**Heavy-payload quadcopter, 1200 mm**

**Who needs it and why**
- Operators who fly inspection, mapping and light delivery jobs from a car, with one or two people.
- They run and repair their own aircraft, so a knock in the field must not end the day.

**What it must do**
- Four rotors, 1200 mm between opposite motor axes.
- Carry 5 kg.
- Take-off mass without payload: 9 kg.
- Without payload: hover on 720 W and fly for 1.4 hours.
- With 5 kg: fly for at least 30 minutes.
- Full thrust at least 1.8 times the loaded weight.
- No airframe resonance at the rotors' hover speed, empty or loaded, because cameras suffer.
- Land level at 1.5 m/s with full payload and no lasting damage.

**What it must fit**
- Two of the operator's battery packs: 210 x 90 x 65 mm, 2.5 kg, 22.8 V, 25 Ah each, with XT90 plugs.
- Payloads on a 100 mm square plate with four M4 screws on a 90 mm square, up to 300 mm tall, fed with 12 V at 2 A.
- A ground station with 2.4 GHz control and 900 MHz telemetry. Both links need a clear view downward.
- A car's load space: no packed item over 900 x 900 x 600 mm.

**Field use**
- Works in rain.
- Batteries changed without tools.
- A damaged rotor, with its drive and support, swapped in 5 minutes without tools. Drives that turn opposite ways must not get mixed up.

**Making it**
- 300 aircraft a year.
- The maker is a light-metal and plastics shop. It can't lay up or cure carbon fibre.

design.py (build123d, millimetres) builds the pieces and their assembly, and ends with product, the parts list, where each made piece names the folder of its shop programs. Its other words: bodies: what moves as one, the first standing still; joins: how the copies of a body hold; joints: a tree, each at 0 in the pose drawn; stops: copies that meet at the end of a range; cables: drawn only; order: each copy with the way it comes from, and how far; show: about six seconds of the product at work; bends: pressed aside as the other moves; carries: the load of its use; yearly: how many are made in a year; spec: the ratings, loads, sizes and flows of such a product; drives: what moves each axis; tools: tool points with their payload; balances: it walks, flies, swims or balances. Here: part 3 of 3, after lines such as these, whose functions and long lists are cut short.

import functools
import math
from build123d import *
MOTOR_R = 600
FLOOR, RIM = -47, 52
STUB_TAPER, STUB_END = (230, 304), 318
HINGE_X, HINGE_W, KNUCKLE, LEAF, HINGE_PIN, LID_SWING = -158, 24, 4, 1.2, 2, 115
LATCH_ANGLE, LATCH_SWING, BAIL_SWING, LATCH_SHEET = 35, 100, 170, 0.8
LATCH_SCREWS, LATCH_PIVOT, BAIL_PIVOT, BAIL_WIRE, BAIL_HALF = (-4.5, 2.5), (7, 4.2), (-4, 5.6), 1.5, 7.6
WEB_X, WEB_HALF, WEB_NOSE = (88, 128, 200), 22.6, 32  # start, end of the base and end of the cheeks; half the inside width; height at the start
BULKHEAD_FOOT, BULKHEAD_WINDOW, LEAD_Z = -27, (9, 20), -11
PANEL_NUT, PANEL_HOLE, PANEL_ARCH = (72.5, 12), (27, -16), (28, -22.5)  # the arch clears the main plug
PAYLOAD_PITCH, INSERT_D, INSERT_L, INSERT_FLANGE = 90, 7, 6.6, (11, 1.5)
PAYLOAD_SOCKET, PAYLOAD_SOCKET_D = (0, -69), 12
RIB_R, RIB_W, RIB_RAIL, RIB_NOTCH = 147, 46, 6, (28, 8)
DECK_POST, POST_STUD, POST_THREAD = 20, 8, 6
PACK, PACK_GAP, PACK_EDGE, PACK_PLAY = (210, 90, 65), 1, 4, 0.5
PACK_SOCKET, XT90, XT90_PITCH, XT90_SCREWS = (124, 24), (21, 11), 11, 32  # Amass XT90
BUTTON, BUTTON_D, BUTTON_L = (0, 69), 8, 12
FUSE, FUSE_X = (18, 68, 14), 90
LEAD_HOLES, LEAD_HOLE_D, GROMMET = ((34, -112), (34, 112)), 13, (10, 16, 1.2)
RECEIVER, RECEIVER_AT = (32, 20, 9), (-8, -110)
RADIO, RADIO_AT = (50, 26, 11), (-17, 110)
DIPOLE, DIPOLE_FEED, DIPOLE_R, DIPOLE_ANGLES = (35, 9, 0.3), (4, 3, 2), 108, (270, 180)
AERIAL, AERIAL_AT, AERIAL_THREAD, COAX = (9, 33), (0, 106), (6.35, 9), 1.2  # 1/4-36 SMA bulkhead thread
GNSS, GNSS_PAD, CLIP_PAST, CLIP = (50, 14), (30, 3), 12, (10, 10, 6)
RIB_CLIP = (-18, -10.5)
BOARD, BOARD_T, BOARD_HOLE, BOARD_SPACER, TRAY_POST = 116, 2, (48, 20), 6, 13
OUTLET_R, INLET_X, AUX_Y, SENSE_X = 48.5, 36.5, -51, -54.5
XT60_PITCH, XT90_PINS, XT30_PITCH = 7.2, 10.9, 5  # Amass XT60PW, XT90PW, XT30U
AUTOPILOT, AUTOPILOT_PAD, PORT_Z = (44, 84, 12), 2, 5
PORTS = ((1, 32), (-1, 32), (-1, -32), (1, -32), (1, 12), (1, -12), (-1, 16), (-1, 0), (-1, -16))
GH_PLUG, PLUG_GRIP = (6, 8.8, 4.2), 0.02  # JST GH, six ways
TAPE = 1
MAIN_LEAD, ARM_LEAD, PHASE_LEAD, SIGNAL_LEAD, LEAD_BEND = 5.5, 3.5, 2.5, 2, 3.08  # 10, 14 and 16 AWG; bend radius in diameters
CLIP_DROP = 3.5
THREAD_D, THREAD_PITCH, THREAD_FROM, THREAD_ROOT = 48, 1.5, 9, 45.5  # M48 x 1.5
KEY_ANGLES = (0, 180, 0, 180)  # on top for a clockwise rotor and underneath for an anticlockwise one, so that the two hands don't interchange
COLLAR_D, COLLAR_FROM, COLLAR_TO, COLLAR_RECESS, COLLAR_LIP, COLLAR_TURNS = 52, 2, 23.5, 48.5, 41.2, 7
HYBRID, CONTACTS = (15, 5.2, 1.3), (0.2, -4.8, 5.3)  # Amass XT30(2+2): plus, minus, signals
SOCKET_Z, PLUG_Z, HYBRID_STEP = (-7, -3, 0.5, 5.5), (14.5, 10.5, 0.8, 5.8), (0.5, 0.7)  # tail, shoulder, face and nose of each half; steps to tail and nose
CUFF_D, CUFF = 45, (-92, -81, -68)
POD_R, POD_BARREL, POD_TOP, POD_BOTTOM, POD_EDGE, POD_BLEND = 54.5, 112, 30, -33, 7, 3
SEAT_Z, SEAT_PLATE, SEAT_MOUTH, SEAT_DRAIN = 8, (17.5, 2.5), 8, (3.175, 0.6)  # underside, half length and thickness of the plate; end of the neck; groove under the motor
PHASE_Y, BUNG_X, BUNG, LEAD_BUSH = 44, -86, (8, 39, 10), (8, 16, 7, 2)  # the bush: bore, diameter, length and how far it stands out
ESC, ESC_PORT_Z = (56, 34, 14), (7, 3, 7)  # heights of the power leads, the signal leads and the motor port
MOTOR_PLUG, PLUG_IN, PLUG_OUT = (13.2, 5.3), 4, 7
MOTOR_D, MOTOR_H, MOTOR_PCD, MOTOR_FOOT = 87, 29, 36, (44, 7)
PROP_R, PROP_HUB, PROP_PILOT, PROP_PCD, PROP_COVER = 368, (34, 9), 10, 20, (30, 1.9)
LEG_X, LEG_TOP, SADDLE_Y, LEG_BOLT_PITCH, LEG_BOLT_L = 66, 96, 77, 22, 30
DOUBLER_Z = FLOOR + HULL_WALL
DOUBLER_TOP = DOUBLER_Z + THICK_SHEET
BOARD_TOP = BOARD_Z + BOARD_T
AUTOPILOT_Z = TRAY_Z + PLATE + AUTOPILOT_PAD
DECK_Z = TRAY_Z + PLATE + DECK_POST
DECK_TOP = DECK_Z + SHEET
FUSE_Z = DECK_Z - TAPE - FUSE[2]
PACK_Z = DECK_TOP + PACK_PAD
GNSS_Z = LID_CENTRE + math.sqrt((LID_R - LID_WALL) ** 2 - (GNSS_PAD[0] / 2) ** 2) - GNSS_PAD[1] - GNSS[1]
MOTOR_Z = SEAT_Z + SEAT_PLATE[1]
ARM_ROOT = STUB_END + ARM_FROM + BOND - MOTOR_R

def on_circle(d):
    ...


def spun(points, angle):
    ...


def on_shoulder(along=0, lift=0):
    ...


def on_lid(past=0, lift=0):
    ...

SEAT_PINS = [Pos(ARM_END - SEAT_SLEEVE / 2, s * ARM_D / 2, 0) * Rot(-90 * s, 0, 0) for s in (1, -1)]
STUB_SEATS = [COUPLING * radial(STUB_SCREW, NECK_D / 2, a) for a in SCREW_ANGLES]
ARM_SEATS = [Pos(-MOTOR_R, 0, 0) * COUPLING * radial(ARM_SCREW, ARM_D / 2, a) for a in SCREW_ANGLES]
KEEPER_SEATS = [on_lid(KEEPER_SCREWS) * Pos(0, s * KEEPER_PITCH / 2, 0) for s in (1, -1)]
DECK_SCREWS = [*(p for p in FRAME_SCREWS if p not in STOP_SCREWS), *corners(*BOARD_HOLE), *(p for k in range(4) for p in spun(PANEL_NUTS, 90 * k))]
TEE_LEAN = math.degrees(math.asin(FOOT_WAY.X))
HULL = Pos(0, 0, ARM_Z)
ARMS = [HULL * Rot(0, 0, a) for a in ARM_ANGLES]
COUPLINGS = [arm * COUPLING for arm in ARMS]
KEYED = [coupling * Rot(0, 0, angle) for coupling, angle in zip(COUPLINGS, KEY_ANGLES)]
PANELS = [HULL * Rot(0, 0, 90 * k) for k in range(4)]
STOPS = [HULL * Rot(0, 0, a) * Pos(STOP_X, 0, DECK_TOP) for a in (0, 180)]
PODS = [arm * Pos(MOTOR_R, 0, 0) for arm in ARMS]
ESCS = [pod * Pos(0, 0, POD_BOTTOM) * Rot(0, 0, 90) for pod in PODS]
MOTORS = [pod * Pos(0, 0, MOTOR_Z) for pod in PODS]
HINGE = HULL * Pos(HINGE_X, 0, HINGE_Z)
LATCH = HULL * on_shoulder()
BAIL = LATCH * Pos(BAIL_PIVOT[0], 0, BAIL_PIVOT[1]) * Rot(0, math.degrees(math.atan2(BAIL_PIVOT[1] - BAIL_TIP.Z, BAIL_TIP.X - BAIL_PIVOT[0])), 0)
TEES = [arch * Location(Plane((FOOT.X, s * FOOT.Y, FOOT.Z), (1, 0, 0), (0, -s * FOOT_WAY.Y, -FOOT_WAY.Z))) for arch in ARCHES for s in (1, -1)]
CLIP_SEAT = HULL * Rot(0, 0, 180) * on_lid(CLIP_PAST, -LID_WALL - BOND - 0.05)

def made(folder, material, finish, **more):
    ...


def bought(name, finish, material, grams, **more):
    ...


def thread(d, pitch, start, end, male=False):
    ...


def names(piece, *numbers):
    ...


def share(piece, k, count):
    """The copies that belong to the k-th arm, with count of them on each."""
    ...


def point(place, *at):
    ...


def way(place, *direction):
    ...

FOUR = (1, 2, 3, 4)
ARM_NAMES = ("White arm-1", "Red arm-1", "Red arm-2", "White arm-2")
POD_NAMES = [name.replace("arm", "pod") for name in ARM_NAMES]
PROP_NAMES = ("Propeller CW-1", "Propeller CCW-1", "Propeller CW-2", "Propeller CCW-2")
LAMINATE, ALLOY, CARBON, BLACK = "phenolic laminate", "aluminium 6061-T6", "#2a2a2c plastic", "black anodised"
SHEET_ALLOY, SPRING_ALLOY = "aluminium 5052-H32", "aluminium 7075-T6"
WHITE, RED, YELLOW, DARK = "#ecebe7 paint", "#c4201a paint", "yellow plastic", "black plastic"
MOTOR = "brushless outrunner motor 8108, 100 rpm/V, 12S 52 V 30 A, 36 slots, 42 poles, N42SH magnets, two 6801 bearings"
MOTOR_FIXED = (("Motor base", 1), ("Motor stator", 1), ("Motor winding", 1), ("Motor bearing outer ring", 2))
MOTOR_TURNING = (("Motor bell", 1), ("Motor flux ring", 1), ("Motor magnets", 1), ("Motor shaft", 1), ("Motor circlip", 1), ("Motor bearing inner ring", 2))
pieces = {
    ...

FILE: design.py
    "Motor bearing outer ring": bought(MOTOR, "steel", "bearing steel 100Cr6", 4),
    "Motor bearing inner ring": bought(MOTOR, "steel", "bearing steel 100Cr6", 2),
    "Motor shaft": bought(MOTOR, "steel", "stainless steel 420", 17),
    "Motor circlip": bought(MOTOR, "blackened steel", "spring steel", 0.5),
    "Motor bell": bought(MOTOR, BLACK, ALLOY, 19, threads=[thread(3, 0.5, (x, y, MOTOR_H), (x, y, MOTOR_H - 6.5)) for x, y in on_circle(PROP_PCD)]),
    "Motor flux ring": bought(MOTOR, "blackened steel", "mild steel S235", 29),
    "Motor magnets": bought(MOTOR, "chrome", "neodymium", 19),
    "Motor screw": {"bought": "ISO4762 M4x8"},
    "Propeller CW": bought("carbon propeller 29 x 9.5 in, clockwise", "#262626 plastic", "carbon fibre", 100),
    "Propeller CCW": bought("carbon propeller 29 x 9.5 in, anticlockwise", "#262626 plastic", "carbon fibre", 100),
    "Propeller cover": made("propeller_cover", ALLOY, BLACK),
    "Propeller screw": {"bought": "ISO4762 M3x16", "finish": "blackened steel"},
    "Leg arch": made("leg_arch", SPRING_ALLOY, "#302f2d paint"),
    "Leg saddle": made("leg_saddle", ALLOY, BLACK),
    "Leg spacer": made("leg_spacer", ALLOY, "aluminium"),
    "Leg bolt": {"bought": f"ISO4762 M3x{LEG_BOLT_L}", "finish": "blackened steel"},
    "T-fitting": made("t_fitting", ALLOY, "aluminium"),
    "Clamp screw": {"bought": "ISO4762 M2.5x8", "finish": "blackened steel"},
    "Skid": made("skid", SPRING_ALLOY, BLACK),
    "Red sleeve": made("sleeve", "foam", "#d2403a foam"),
    "Black sleeve": made("sleeve", "foam", "#2b2a28 foam"),
    "Power board": made("power_board", "FR4", "green"),
    "Board spacer": bought("nylon spacer 3.2 x 6 x 6", "white plastic", "PA6", 0.1),
    "Board screw": {"bought": "ISO7380 M3x16"},
    "Tray post": bought("nylon hexagon standoff M3 x 13, threaded through", DARK, "PA6", 0.3, threads=[thread(3, 0.5, (0, 0, 0), (0, 0, TRAY_POST))]),
    "Tray": made("tray", LAMINATE, CARBON),

    "Deck post": bought("nylon hexagon standoff M3 x 20 with an 8 mm stud", DARK, "PA6", 0.6,
                        threads=[thread(3, 0.5, (0, 0, -POST_STUD), (0, 0, 0), True), thread(3, 0.5, (0, 0, DECK_POST), (0, 0, DECK_POST - POST_THREAD))]),
    "Damping pad": made("damping_pad", "foam", "dark grey foam"),
    "Flight controller": bought("flight controller 5 V 3 W with gyroscopes, accelerometers and barometer", "#d9731a plastic", "ABS", 50),
    "Arm outlet": bought("XT60PW-F board socket 60 A", YELLOW, "PA6", 3.5),
    "Arm power plug": bought("XT60-M plug 60 A", YELLOW, "PA6", 4),
    "Board inlet": bought("XT90PW-M board socket 90 A, 120 A peak", YELLOW, "PA6", 8),
    "Payload outlet": bought("XT30U-F board socket 15 A", YELLOW, "PA6", 1),
    "Payload plug": bought("XT30U-M plug 15 A", YELLOW, "PA6", 1),
    "Avionics outlet": bought("JST GH six-way board socket", "white plastic", "PA6", 0.3),
    "Payload socket": bought("two-pole M12 panel socket 12 V 5 A", "chrome", "zinc", 6, threads=[thread(PAYLOAD_SOCKET_D, 1, (0, 0, 12), (0, 0, 0), True)]),
    "Payload socket nut": bought("panel nut M12 x 1", "chrome", "brass", 1.5, threads=[thread(PAYLOAD_SOCKET_D, 1, (0, 0, 0), (0, 0, 2.5))]),
    "Battery socket": bought("XT90E-M panel socket 90 A, 120 A peak", YELLOW, "PA6", 9),
    "Socket screw": {"bought": "ISO4762 M2.5x8"},
    "Socket nut": {"bought": "ISO4032 M2.5"},
    "Main plug": bought("XT90-S anti-spark plug 90 A, 120 A peak", YELLOW, "PA6", 9),
    "Signal plug": bought("JST GH six-way plug", "white plastic", "PA6", 0.3),
    "Safety button": bought("safety push button 5 V with lamp, M8 bush", "red plastic", "PA6", 2, threads=[thread(BUTTON_D, 0.75, (0, 0, -BUTTON_L), (0, 0, 0), True)]),
    "Button nut": bought("panel nut M8 x 0.75", "chrome", "brass", 0.6, threads=[thread(BUTTON_D, 0.75, (0, 0, 0), (0, 0, 2))]),
    "Cable clip": bought("self-adhesive cable clip 2 mm", "white plastic", "PA6", 0.3),
    "Grommet": bought("grommet 10 mm for a 13 mm hole in 1.2 mm sheet", "black rubber", "rubber EPDM", 0.5),
    "Fuse pad": made("fuse_pad", "foam", "dark grey foam"),
    "Main fuse": bought("bolt-down fuse 58 V 100 A in its covered holder", DARK, "PA6", 28),
    "Radio pad": made("radio_pad", "foam", "dark grey foam"),
    "Control receiver": bought("2.4 GHz control receiver 5 V 0.5 W", DARK, "ABS", 12),
    "Telemetry radio": bought("900 MHz telemetry radio 5 V 1 W", DARK, "ABS", 24),
    "Control aerial": bought("self-adhesive film dipole aerial 2.4 GHz, 35 x 9, with its coaxial lead", DARK, "PET", 0.7),
    "Telemetry aerial": bought("sealed helical stub aerial 900 MHz, 33 mm, with bulkhead thread and coaxial lead", DARK, "ABS", 6,
                               threads=[thread(AERIAL_THREAD[0], 0.706, (0, 0, AERIAL_THREAD[1]), (0, 0, 0), True)]),
    "Aerial nut": bought("SMA panel nut 1/4-36", "brass", "brass", 0.4, threads=[thread(AERIAL_THREAD[0], 0.706, (0, 0, 0), (0, 0, 2))]),
    "GNSS pad": made("gnss_pad", "foam", "dark grey foam"),
    "GNSS receiver": bought("satellite receiver with compass 5 V 1 W", DARK, "ABS", 32),
    "Battery pad": made("battery_pad", "foam", "dark grey foam"),
    "Battery": bought("lithium polymer battery 6S 22.8 V 25 Ah 10C with protection board and thermistor", "#2b3a55 plastic", "lithium polymer", 2500),
    "Battery strap": bought("hook-and-loop battery strap 20 x 600 with buckle", "black fabric", "fabric", 10),
}

bodies = {
    "frame": [],
    **{f"rotor {k}": [*(c for piece, n in MOTOR_TURNING for c in share(piece, k, n)), PROP_NAMES[k - 1], f"Propeller cover-{k}", *share("Propeller screw", k, 4)] for k in FOUR},
    **{f"collar {k}": [f"Collar-{k}"] for k in FOUR},
    "lid": ["Lid-1", "Lid ring-1", "Hinge lid leaf-1", "Backing plate-2", *names("Hinge screw", 3, 4), "Latch keeper-1", *names("Latch screw", 3, 4), *names("Latch nut", 3, 4),
            *names("Sealing washer", 3, 4), "GNSS pad-1", "GNSS receiver-1", "Signal plug-13", "Cable clip-1"],
    "latch lever": ["Latch lever-1"],
    "latch bail": ["Latch bail-1"],
}

# Glue is toughened epoxy between metal and laminate, and an elastic acrylic on primer wherever it meets the hull's skin; pads, clips, gasket, dipoles and vent are self-adhesive.
# Welds are TIG seams, made in a jig that holds each spar true to its web's base. Each motor seat is bonded in a jig that holds it square to the arm's screw holes.
# Screws carry a nylon locking patch, since liquid threadlocker crazes PC.
joins = [
    ["Vent membrane-1", "Floor doubler-1", "glue"], ["Cable clip-2", "Ladder rib-3", "glue"], ["Fuse pad-1", "Deck-1", "glue"], ["Main fuse-1", "Fuse pad-1", "glue"],
    ["Floor doubler-1", "Hull-1", "glue"], ["Lid ring-1", "Lid-1", "glue"], ["Lid gasket-1", "Hull-1", "glue"], ["Hinge pin-1", "Hinge frame leaf-1", "press"],
    ["Damping pad-1", "Tray-1", "glue"], ["Flight controller-1", "Damping pad-1", "glue"], ["GNSS pad-1", "Lid-1", "glue"], ["GNSS receiver-1", "GNSS pad-1", "glue"],
    ["Cable clip-1", "Lid-1", "glue"], ["Control receiver-1", "Radio pad-1", "glue"], ["Telemetry radio-1", "Radio pad-2", "glue"],
    *(join for k in (1, 2) for join in ([f"Radio pad-{k}", "Deck-1", "glue"], [f"Battery pad-{k}", f"Battery-{k}", "glue"], [f"Stop pad-{k}", f"Battery stop-{k}", "glue"])),
    *([aerial, "Hull-1", "glue"] for aerial in names("Control aerial", 1, 2)),
    # The straps are drawn tight through a buckle and hold by hook and loop
    *([f"Battery strap-{k}", f"Battery-{n}", "tie"] for k in (1, 2) for n in (1, 2)),
    *([f"{piece}-1", "Power board-1", "solder"] for piece in ("Board inlet", "Payload outlet", "Avionics outlet")),
    ["Payload plug-1", "Payload outlet-1", "press"],
    *([f"Main plug-{k}", socket, "press"] for k, socket in enumerate(("Board inlet-1", "Battery socket-1", "Battery socket-2"), 1)),
    *([f"Signal plug-{k}", unit, "press"] for k, unit in enumerate(["Flight controller-1"] * len(PORTS) + ["Avionics outlet-1", "Control receiver-1", "Telemetry radio-1", "GNSS receiver-1"], 1)),
    *([f"{colour} sleeve-{k}", f"Skid-{k}", "press"] for colour in ("Red", "Black") for k in (1, 2)),
]
for k, arm_name, pod_name, side in zip(FOUR, ARM_NAMES, POD_NAMES, (1, 2, 2, 1)):
    joins += [
        [f"Stub spar-{k}", f"Web-{k}", "weld"], [f"Bulkhead-{k}", f"Stub spar-{k}", "weld"], [f"Bulkhead-{k}", f"Web-{k}", "weld"], *([nut, f"Web-{k}", "press"] for nut in share("Press nut", k, 8)),
        *([f"{brace}-{k}", f"{piece}-{k}", "weld"] for brace in ("Keel plate", "Ridge hoop") for piece in ("Web", "Stub spar")),
        *([f"Shear panel-{n}", f"Web-{k}", "glue"] for n in (k, k % 4 + 1)), *([nut, f"Shear panel-{k}", "press"] for nut in share("Press nut", 16 + k, 2)),
        [f"Web-{k}", "Floor doubler-1", "glue"], [f"Stub spar-{k}", "Hull-1", "glue"], [f"Payload insert-{k}", "Floor doubler-1", "glue"], [f"Ladder rib-{k}", "Hull-1", "glue"],
        [f"Stub ferrule-{k}", f"Stub spar-{k}", "glue"], [f"Carrier pin-{k}", f"Stub ferrule-{k}", "press"], [f"Coupling socket-{k}", f"Socket carrier-{k}", "glue"],
        [f"Plug carrier-{k}", f"Arm ferrule-{k}", "glue"], [f"Coupling plug-{k}", f"Plug carrier-{k}", "glue"], [f"Coupling key-{k}", f"Arm ferrule-{k}", "press"],
        *([pin, f"Motor seat-{k}", "press"] for pin in share("Seat pin", k, 2)), [f"Lead bush-{k}", f"Motor seat-{k}", "press"],
        [f"Motor seat-{k}", arm_name, "glue"], [f"Arm ferrule-{k}", arm_name, "glue"], [pod_name, arm_name, "glue"], [f"Arm bung-{k}", arm_name, "press"],
        *([spacer, "Hull-1", "glue"] for spacer in share("Leg spacer", k, 2)),
        [f"T-fitting-{k}", f"Leg arch-{(k + 1) // 2}", "clamp"], [f"T-fitting-{k}", f"Skid-{side}", "clamp"],
        [f"Arm outlet-{k}", "Power board-1", "solder"], [f"Arm power plug-{k}", f"Arm outlet-{k}", "press"], [f"Motor plug-{k}", f"Speed controller-{k}", "press"],
    ]

UP, DOWN = [0, 0, 1], [0, 0, -1]
joints = [
    *({"name": f"rotor {k}", "type": "hinge", "on": "frame", "moves": f"rotor {k}", "at": point(motor), "axis": UP} for k, motor in zip(FOUR, MOTORS)),
    *({"name": f"collar {k}", "type": "screw", "on": "frame", "moves": f"collar {k}", "at": point(c), "axis": way(c, 0, 0, 1), "pitch": THREAD_PITCH, "range": [0, 360 * COLLAR_TURNS],
       "comes_out": True, "holds_by": [f"Collar-{k}", f"Arm ferrule-{k}"]} for k, c in zip(FOUR, COUPLINGS)),
    {"name": "latch", "type": "hinge", "on": "frame", "moves": "latch lever", "at": point(LATCH, LATCH_PIVOT[0], 0, LATCH_PIVOT[1]), "axis": [0, -1, 0], "range": [0, LATCH_SWING],
     "after": {"bail": -BAIL_SWING}, "holds_by": ["Latch bail-1", "Latch keeper-1"]},
    {"name": "bail", "type": "hinge", "on": "latch lever", "moves": "latch bail", "at": point(BAIL), "axis": [0, -1, 0], "slack": True},
    {"name": "lid", "type": "hinge", "on": "frame", "moves": "lid", "at": point(HINGE), "axis": [0, -1, 0], "range": [0, LID_SWING], "after": {"latch": LATCH_SWING, "bail": -BAIL_SWING},
     "holds_by": ["Latch keeper-1", "Latch bail-1"]},
]


def put(what, place, direction, travel):
    return {"put": [what] if isinstance(what, str) else what, "from": way(place, *direction), "travel": travel}


def drop(what, travel=150):
    return put(what, HULL, UP, travel)


def lift(what, travel=60):
    return put(what, HULL, DOWN, travel)


def slide_in(what, place, back):
    """Down through the bay, then outward into its place."""
    return {"put": [what], "path": [way(place, -back, 0, 0), [0, 0, 130]]}


def root_steps(k):
    place, nuts = ARMS[k - 1], share("Press nut", k, 8)
    return [
        {"put": [f"Web-{k}"]}, drop(f"Keel plate-{k}", 60), drop(f"Stub spar-{k}", 40), drop(f"Bulkhead-{k}", 60), drop(f"Ridge hoop-{k}", 40),
        lift(nuts[:6], 10), drop(nuts[6:], 10), put(f"Grommet-{k + 2}", place, (-1, 0, 0), 10),
    ]


def panel_steps(k):
    """Down beside its place, then inward until both tabs lie on the webs' cheeks."""
    place, grommet = PANELS[k - 1], [put(f"Grommet-{k + 5}", PANELS[k - 1], (1, 0, 0), 10)] * (k > 1)
    return [{"group": f"panel {k}", "steps": [{"put": [f"Shear panel-{k}"]}, lift(share("Press nut", 16 + k, 2), 10), *grommet]}, slide_in(f"@panel {k}", place, -20)]


def stub_steps(k):
    keyed, place = KEYED[k - 1], ARMS[k - 1]
    return [
        {"group": f"ferrule {k}", "steps": [{"put": [f"Stub ferrule-{k}"]}, put(f"Carrier pin-{k}", keyed, (1, 0, 0), 10)]}, put(f"@ferrule {k}", keyed, UP, 40),
        *(put(name, place * seat, UP, 15) for name, seat in zip(share("Stub screw", k, 4), STUB_SEATS)),
        *(put(f"{piece}-{k}", keyed, UP, 40) for piece in ("Socket carrier", "Coupling socket", "Retaining ring", "O-ring", "Collar O-ring")),
    ]


def arm_steps(k):
    keyed, pod = KEYED[k - 1], PODS[k - 1]
    spigot = [{"put": [f"Arm ferrule-{k}"]}, put(f"Coupling key-{k}", keyed, (1, 0, 0), 10), put(f"Plug carrier-{k}", keyed, DOWN, 20), put(f"Collar-{k}", keyed, UP, 60)]
    cover = [{"put": [f"Pod cover-{k}"]}, drop(f"Speed controller-{k}", 20), put(f"Motor plug-{k}", ESCS[k - 1], (1, 0, 0), 8)]
    return [
        {"put": [ARM_NAMES[k - 1]]}, put(f"Motor seat-{k}", keyed, UP, 30), *(put(pin, pod * seat, UP, 10) for pin, seat in zip(share("Seat pin", k, 2), SEAT_PINS)),
        put(f"Lead bush-{k}", keyed, UP, 25), put(POD_NAMES[k - 1], keyed, UP, SEAT_PLATE[0] - CUFF[0] + 10), put(f"Arm bung-{k}", keyed, DOWN, BUNG_X - ARM_ROOT + 20),
        {"group": f"spigot {k}", "steps": spigot}, put(f"@spigot {k}", keyed, DOWN, 40),
        *(put(name, pod * seat, UP, 15) for name, seat in zip(share("Arm screw", k, 4), ARM_SEATS)),
        lift(share("Pod post", k, 2)), drop(share("Post screw", k, 2), 40),
        drop([c for piece, n in MOTOR_FIXED + MOTOR_TURNING for c in share(piece, k, n)], 50), lift(share("Motor screw", k, 4)),
        {"group": f"cover {k}", "steps": cover}, lift(f"@cover {k}", 30), lift(share("Cover screw", k, 2), 30), put(f"Coupling plug-{k}", keyed, DOWN, 30),
    ]


gear_steps = [
    {"put": names("Leg arch", 1, 2)},
    *(put(f"T-fitting-{k}", tee * Rot(0, -TEE_LEAN, 0), DOWN, 40) for k, tee in zip(FOUR, TEES)),
    put(names("Skid", 1, 2), HULL, (1, 0, 0), 500),
    *(put(share("Clamp screw", k, 2), tee, (0, -1, 0), 20) for k, tee in zip(FOUR, TEES)),
    put(names("Red sleeve", 1, 2), HULL, (-1, 0, 0), 270), put(names("Black sleeve", 1, 2), HULL, (1, 0, 0), 270),
    drop(names("Leg saddle", *FOUR), 20),
]
board_steps = [
    {"put": ["Power board-1"]}, drop([*names("Arm outlet", *FOUR), "Board inlet-1", "Payload outlet-1", "Avionics outlet-1"], 20),
]
deck_steps = [
    {"put": ["Deck-1"]}, drop(names("Battery socket", 1, 2), 30), drop(names("Socket screw", *FOUR), 20), lift(names("Socket nut", *FOUR), 20),
    drop(names("Radio pad", 1, 2), 20), drop(["Control receiver-1", "Telemetry radio-1"], 20), put(names("Signal plug", 11, 12), HULL, (1, 0, 0), 8),
    drop(names("Grommet", 1, 2), 10), lift("Fuse pad-1", 10), lift("Main fuse-1", 20),
]
lid_ring_steps = [{"put": ["Lid ring-1"]}, lift("Hinge lid leaf-1", 10), drop("Backing plate-2", 10), lift(names("Hinge screw", 3, 4), 15)]
lid_steps = [
    {"put": ["Lid-1"]}, put("Latch keeper-1", on_lid(), UP, 10), put(names("Latch screw", 3, 4), KEEPER_SEATS[0], UP, 15),
    put(names("Sealing washer", 3, 4), KEEPER_SEATS[0], DOWN, 10), put(names("Latch nut", 3, 4), KEEPER_SEATS[0], DOWN, 10),
    lift(["GNSS pad-1", "Cable clip-1"], 80), lift("GNSS receiver-1", 80), put("Signal plug-13", HULL, (-1, 0, 0), 8),
    {"group": "lid ring", "steps": lid_ring_steps}, lift("@lid ring", 30),
]
order = [
    *({"group": f"root {k}", "steps": root_steps(k)} for k in FOUR),
    {"put": ["Hull-1"]},
    put(["Latch base-1", "Latch lever-1", "Latch bail-1"], LATCH, UP, 20),
    *(step for k, u in enumerate(LATCH_SCREWS, 1) for step in (
        put(f"Latch screw-{k}", on_shoulder(u), UP, 20),
        *({"put": [f"{piece}-{k}"], "path": [way(on_shoulder(u), 0, 0, -10), [-50, 0, 0], [0, 0, 130]]} for piece in ("Sealing washer", "Latch nut")))),
    drop("Hinge frame leaf-1", 20), slide_in("Backing plate-1", Rot(0, 0, 180), 30), drop(names("Hinge screw", 1, 2), 20),
    *(slide_in(f"Ladder rib-{k}", Rot(0, 0, 90 * (k - 1)), 30) for k in FOUR),
    slide_in("Cable clip-2", Rot(0, 0, 180), 30),
    drop("Floor doubler-1"),
    *(slide_in(f"@root {k}", place, 2 * WEB_X[0] - 0.5) for k, place in zip(FOUR, ARMS)),
    drop([*names("Payload insert", *FOUR), "Vent membrane-1"]), lift(["Payload socket-1", "Safety button-1"]), drop(["Payload socket nut-1", "Button nut-1"]),
    *(step for k in FOUR for step in panel_steps(k)),
    drop(names("Control aerial", 1, 2)), lift("Telemetry aerial-1"), drop("Aerial nut-1"),
    *(step for k in FOUR for step in stub_steps(k)),
    lift(names("Leg spacer", *range(1, 9)), 20), {"group": "landing gear", "steps": gear_steps}, lift("@landing gear"),
    lift(names("Leg saddle", 5, 6, 7, 8), 20), lift(names("Leg bolt", *range(1, 9)), 40),
    lift(names("Board screw", *FOUR), 40), drop(names("Board spacer", *FOUR)),
    {"group": "power board", "steps": board_steps}, drop("@power board"), drop(names("Tray post", *FOUR)),
    *(put(f"Arm power plug-{k}", place, (1, 0, 0), 12) for k, place in zip(FOUR, ARMS)),
    slide_in("Main plug-1", HULL, -34), put("Signal plug-10", HULL, (-1, 0, 0), 8), drop("Payload plug-1"),
    drop("Tray-1"), drop(names("Deck post", *FOUR)), drop("Damping pad-1"), drop("Flight controller-1"),
    *(put([f"Signal plug-{k}" for k, (s, _) in enumerate(PORTS, 1) if s == side], HULL, (side, 0, 0), 8) for side in (1, -1)),
    {"group": "deck", "steps": deck_steps}, drop("@deck"), drop(share("Deck screw", 1, len(DECK_SCREWS))),
    *(step for k, stop in enumerate(STOPS, 1) for step in (drop(f"Battery stop-{k}"), put(f"Stop pad-{k}", stop, (-1, 0, 0), 10))), drop(names("Stop screw", *FOUR)),
    *(step for k, coupling in zip(FOUR, COUPLINGS) for step in ({"group": f"arm {k}", "steps": arm_steps(k)}, put(f"@arm {k}", coupling, UP, 40))),
    *(step for k in (1, 2) for step in ({"group": f"pack {k}", "steps": [{"put": [f"Battery-{k}"]}, lift(f"Battery pad-{k}", 10)]}, drop(f"@pack {k}"))),
    {"put": names("Battery strap", 1, 2), "in_place": "threaded"}, drop(names("Main plug", 2, 3)),
    drop("Lid gasket-1", 30),
    {"group": "lid", "steps": lid_steps}, {**drop("@lid", 80), "aside": {"Latch bail-1": [24, 0, 0]}}, put("Hinge pin-1", HULL, (0, 1, 0), 30),
    drop(list(PROP_NAMES), 30), drop(names("Propeller cover", *FOUR), 20), drop(names("Propeller screw", *range(1, 17)), 30),
]


def lead(d, colour, place, *route, moving=None):
    """A cable along straight runs with rounded corners; from the corner numbered moving on, it goes with the lid."""
    route = [(place * Pos(*p)).position for p in route]
    runs = [(b - a).normalized() for a, b in zip(route, route[1:])]
    through = [(0, route[0], runs[0])]
    for k, (corner, before, after) in enumerate(zip(route[1:], runs, runs[1:]), 1):
        back = max(LEAD_BEND * d * math.tan(math.radians(before.get_angle(after)) / 2), d)
        through += [(k, corner - before * back, before), (k, corner + after * back, after)]
    through.append((len(route), route[-1], runs[-1]))
    kept = [each for each, last in zip(through, [None, *through]) if not last or (each[1] - last[1]).length > d / 2 or each is through[-1]]
    if (kept[-1][1] - kept[-2][1]).length < d / 2:
        del kept[-2]
    return {"d": d, "finish": f"{colour} rubber", "through": [["lid" if moving and k >= moving else "frame", [round(v, 2) for v in p], [round(v, 4) for v in u]] for k, p, u in kept]}


def signal_lead(place, *route, moving=None):
    """Two bundles side by side: supply and signals in one, their returns in the other."""
    route = [Vector(p) for p in route]
    runs = [(b - a).normalized() for a, b in zip(route, route[1:])]
    side = runs[0].cross(Vector(UP)).normalized() * SIGNAL_LEAD / 4
    shifts = [side]
    for before, after in zip(runs, runs[1:]):
        mitre = side.dot(after) / (1 + before.dot(after))
        shifts.append(side - before * mitre)
        side -= (before + after) * mitre
    return [lead(SIGNAL_LEAD / 2, colour, place, *(tuple(p + shift * s) for p, shift in zip(route, [*shifts, side])), moving=moving) for colour, s in (("white", 1), ("black", -1))]


# Supply rails
#   5 V, 2 A: fuse and regulator on the power board -> avionics outlet, with the current and voltage signals -> flight controller -> receiver, radio, GNSS, button
#   12 V, 2 A: fuse and regulator on the power board -> payload outlet -> payload socket in the belly
# Drives and sensors
#   Motor 1 to 4, 25 A peak, no brake or encoder: outlet -> 14 AWG pair -> coupling -> the 14 AWG leads of the 40 A speed controller -> sealed plug -> three 16 AWG phase leads
#   Throttle 1 to 4: flight controller -> signal pair -> coupling -> speed controller
#   GNSS and compass, control receiver, telemetry radio: one lead each to the flight controller, whose gyroscopes and barometer are inside it
#   Aerials: a coaxial lead from the control receiver to each dipole, and one from the telemetry radio to its stub
#   Stop: the safety button and the radio's motor cut block all four throttle outputs; pulling either battery plug breaks the supply
# The leads to the deck and to each pod's cover are long enough to lift these clear; they are drawn without that slack
POLES_AT = (("red", 1), ("black", -1))
PORT_X, PORT_LEVEL, UNDER_DECK = AUTOPILOT[0] / 2 + GH_PLUG[0] / 2, AUTOPILOT_Z + PORT_Z, DECK_Z - 5.6
SOCKET_X, SOCKET_Y = PACK_SOCKET
INLET_Z, OUTLET_Z, LINK_Z = BOARD_TOP + XT90[1] / 2, BOARD_TOP + 4.4, FUSE_Z - 17
ESC_POWER_Z, ESC_SIGNAL_Z, ESC_MOTOR_Z = (POD_BOTTOM + z for z in ESC_PORT_Z)
ESC_PLUG_Y, BUNDLE = ESC[0] / 2 + PLUG_OUT, ((1.9, -1), (-1.9, -1), (0, 2.4))  # plus, minus and throttle, where they pass a grommet or bung
SOCKET_BACK, PLUG_BACK = STUB_END + SOCKET_Z[0], STUB_END + PLUG_Z[0] - MOTOR_R


def twist(n, key, *stations):
    """Lead n of an arm at five stations: in its place in the bundle, then turning about the tube's axis to its contact."""
    wide = tuple(2 * v for v in BUNDLE[n])
    steps = [(BUNDLE[n], 0), (wide, key / 2), (wide, key), ((0, CONTACTS[n]), key), ((0, CONTACTS[n]), key)]
    return [(x, *spun([at], angle)[0]) for x, (at, angle) in zip(stations, steps)]


STUB_RUN, ARM_RUN = (195, 225, 255, 285, SOCKET_BACK), (BUNG_X - 15, -135, -175, -225, PLUG_BACK)
POWER_LOOP, SIGNAL_LOOP = 30, 36  # out of the seat's mouth and back to the speed controller
cables = []
for n, (colour, s) in enumerate(POLES_AT):
    inner, outer, pole = -s * (SOCKET_Y - XT90_PITCH / 2), s * (SOCKET_Y + XT90_PITCH / 2), -s * XT90_PITCH / 2
    cables.append(lead(MAIN_LEAD, colour, HULL, (SOCKET_X, inner, DECK_TOP - 10), (SOCKET_X, inner, INLET_Z), (92, pole, INLET_Z), (INLET_X + 40.5, pole, INLET_Z)))
    cables.append(lead(MAIN_LEAD, colour, HULL, (SOCKET_X, outer, DECK_TOP - 10), (SOCKET_X, outer, LINK_Z), (FUSE_X, outer, LINK_Z), (FUSE_X, outer, FUSE_Z)))
    for y in (inner, outer):
        cables.append(lead(MAIN_LEAD, colour, HULL, (PACK[0] / 2, y, PACK_Z + 50), (SOCKET_X, y, PACK_Z + 50), (SOCKET_X, y, DECK_TOP + 26)))
    x = s * XT30_PITCH / 2
    cables.append(lead(SIGNAL_LEAD, colour, HULL, (x, AUX_Y, BOARD_TOP + 15), (x, AUX_Y, UNDER_DECK), (x, PAYLOAD_SOCKET[1], UNDER_DECK), (x, PAYLOAD_SOCKET[1], FLOOR + 12)))
    y, z = BUNDLE[n]
    for place, pod, key in zip(ARMS, PODS, KEY_ANGLES):
        cables.append(lead(ARM_LEAD, colour, place, (OUTLET_R + 28, s * XT60_PITCH / 2, OUTLET_Z), (92, s * XT60_PITCH / 2, OUTLET_Z), (128, y, LEAD_Z + z), (155, y, LEAD_Z + z), *twist(n, key, *STUB_RUN)))
        cables.append(lead(ARM_LEAD, colour, pod, (ESC[1] / 2, y, ESC_POWER_Z), (POWER_LOOP, y, ESC_POWER_Z), (POWER_LOOP, y, z), *twist(n, key, *ARM_RUN)))
for place, pod, key, (side, port_y) in zip(ARMS, PODS, KEY_ANGLES, PORTS):
    port, z = place.inverse() * HULL, BUNDLE[2][1]
    start, corner = (tuple((port * Pos(side * x, port_y, PORT_LEVEL)).position) for x in (PORT_X, abs(port_y) + 14))
    cables += signal_lead(place, start, corner, (120, 0, LEAD_Z + z), (155, 0, LEAD_Z + z), *twist(2, key, *STUB_RUN))
    cables += signal_lead(pod, (ESC[1] / 2, 0, ESC_SIGNAL_Z), (SIGNAL_LOOP, 0, ESC_SIGNAL_Z), (SIGNAL_LOOP, 0, z), *twist(2, key, *ARM_RUN))
    for x in (-ARM_LEAD, 0, ARM_LEAD):
        z = MOTOR_Z + MOTOR_FOOT[1] / 2
        cables.append(lead(PHASE_LEAD, "black", pod, (x, math.sqrt((MOTOR_FOOT[0] / 2) ** 2 - x**2), z), (x, PHASE_Y, z), (x, PHASE_Y, ESC_MOTOR_Z), (x, ESC_PLUG_Y, ESC_MOTOR_Z)))
RADIO_Z, (HOLE_AT, HOLE_Z), FEED_Z = DECK_TOP + TAPE + PORT_Z, PANEL_HOLE, DOUBLER_Z + DIPOLE_FEED[2] / 2
for (x, y), size, (hole_x, hole_y), (_, port_y) in zip((RECEIVER_AT, RADIO_AT), (RECEIVER, RADIO), LEAD_HOLES, PORTS[5:3:-1]):
    x, s = x + (size[0] + GH_PLUG[0]) / 2, math.copysign(1, y)
    cables += signal_lead(HULL, (x, y, RADIO_Z), (x + 6, y, RADIO_Z), (hole_x, hole_y, RADIO_Z), (hole_x, hole_y, HOLE_Z), (HOLE_AT, s * 92, HOLE_Z), (HOLE_AT, s * 66, HOLE_Z), (38, s * 45, UNDER_DECK),
                          (38, 2.3 * port_y, UNDER_DECK), (38, port_y, PORT_LEVEL), (PORT_X, port_y, PORT_LEVEL))


def coax(size, at, hole, jack, *route):
    """From a jack beside a radio's port, down through the deck's grommet, and on to an aerial."""
    x, y, (hole_x, hole_y) = at[0] + size[0] / 2, at[1] + jack, (hole[0], hole[1] + math.copysign(2.5, jack))
    return lead(COAX, "grey", HULL, (x, y, RADIO_Z), (x + 8, y, RADIO_Z), (hole_x, hole_y, RADIO_Z), (hole_x, hole_y, HOLE_Z - 2.5), *route)


cables += [
    coax(RECEIVER, RECEIVER_AT, LEAD_HOLES[0], -6, (26, -DIPOLE_R, FEED_Z + 3), (10, -DIPOLE_R, FEED_Z), (DIPOLE_FEED[0] / 2, -DIPOLE_R, FEED_Z)),
    coax(RECEIVER, RECEIVER_AT, LEAD_HOLES[0], 6, *((x, y, HOLE_Z - 2.5) for x, y in ((HOLE_AT, -92), (HOLE_AT, -60), (-40, -60), (-66, -HOLE_AT), (-92, -HOLE_AT))),
         (-DIPOLE_R, -HOLE_AT, FEED_Z + 3), (-DIPOLE_R, -10, FEED_Z), (-DIPOLE_R, -DIPOLE_FEED[0] / 2, FEED_Z)),
    coax(RADIO, RADIO_AT, LEAD_HOLES[1], 7, (*AERIAL_AT, HOLE_Z - 2.5), (*AERIAL_AT, FLOOR + AERIAL_THREAD[1])),
]
SENSE_Z, BUTTON_PORT, GNSS_LEAD_PORT = BOARD_TOP + (GH_PLUG[2] + 1) / 2, PORTS[6][1], PORTS[8][1]
RISER, LOOP_X, LOOP_Y, LOOP_Z = (CLIP_DROP - RIB_R, RIB_CLIP[0]), -114, -58, 60
cables += signal_lead(HULL, (SENSE_X - 5.5, 0, SENSE_Z), (-72, 0, SENSE_Z), (-72, 0, PORT_LEVEL), (-PORT_X, 0, PORT_LEVEL))
cables += signal_lead(HULL, (-PORT_X, BUTTON_PORT, PORT_LEVEL), (-36, BUTTON_PORT, PORT_LEVEL), (-36, 28, UNDER_DECK), (-36, 50, UNDER_DECK), (*BUTTON, UNDER_DECK - 3), (*BUTTON, FLOOR + BUTTON_L))
cables += signal_lead(HULL, (-PORT_X, GNSS_LEAD_PORT, PORT_LEVEL), (-34, GNSS_LEAD_PORT, PORT_LEVEL), (-46, -10, PORT_LEVEL), (-58, -10, PORT_LEVEL), (-68, -HOLE_AT, HOLE_Z + 1), (-92, -HOLE_AT, HOLE_Z + 1),
                      (-120, RISER[1], -26), (*RISER, -26), (*RISER, 18), (LOOP_X, LOOP_Y, 30), (LOOP_X, LOOP_Y, LOOP_Z), (LOOP_X, 0, LOOP_Z),
                      *(tuple((HULL.inverse() * CLIP_SEAT * Pos(x, 0, -CLIP_DROP)).position) for x in (-15, 15)), (-46, 0, GNSS_Z + PORT_Z), (-(GNSS[0] + GH_PLUG[0]) / 2, 0, GNSS_Z + PORT_Z), moving=11)

ROTOR_WAYS = {f"rotor {k}": (-1) ** k for k in FOUR}
product = {
    "name": "Heavy-payload quadcopter, 1200 mm",
    "yearly": 300,
    "pieces": pieces,
    "bodies": bodies,
    "joins": joins,
    "joints": joints,
    "stops": [{"joint": "lid", "at": LID_SWING, "between": ["Hinge lid leaf-1", "Hinge frame leaf-1"]},
              *({"joint": "latch", "at": at, "between": ["Latch lever-1", "Latch base-1"]} for at in (0, LATCH_SWING))],
    # Direct drive: 0.095 N m/A gives 1.3 N m at 14 A and 2.5 N m at 26 A; 3500 rpm
    "drives": [{"joint": f"rotor {k}", "by": [f"Motor stator-{k}", f"Motor magnets-{k}"], "rated": 1.3, "peak": 2.5, "speed": 21000, "brake": False} for k in FOUR],
    "tools": [{"on": "Floor doubler-1", "at": point(HULL, 0, 0, DOUBLER_TOP - INSERT_L), "payload_kg": 5}],
    "bends": [["Lid gasket-1", "Lid ring-1"]],
    "balances": True,
    "carries": [{"on": names("Payload insert", *FOUR), "newtons": 49}],
    "cables": cables,
    "order": order,
    "show": [
        *({"move": {name: 360 * turns * sense for name, sense in ROTOR_WAYS.items()}, "seconds": seconds, "steady": steady} for turns, seconds, steady in ((1, 0.9, False), (7, 2.7, True), (8, 0.7, False))),
        *({"move": {"latch": lever, "bail": -bail}, "seconds": 0.2, "steady": True} for lever, bail in ((30, 20), (60, 42.3), (LATCH_SWING, BAIL_SWING))),
        {"move": {"lid": LID_SWING}, "seconds": 1.3},
    ],
    "spec": {"grams": 9000, "volts": 45.6, "watts": 720, "run_hours": 1.4, "loads": [{"on": f"Motor base-{k}", "newtons": 75, "way": UP, "at": point(motor)} for k, motor in zip(FOUR, MOTORS)]},
}
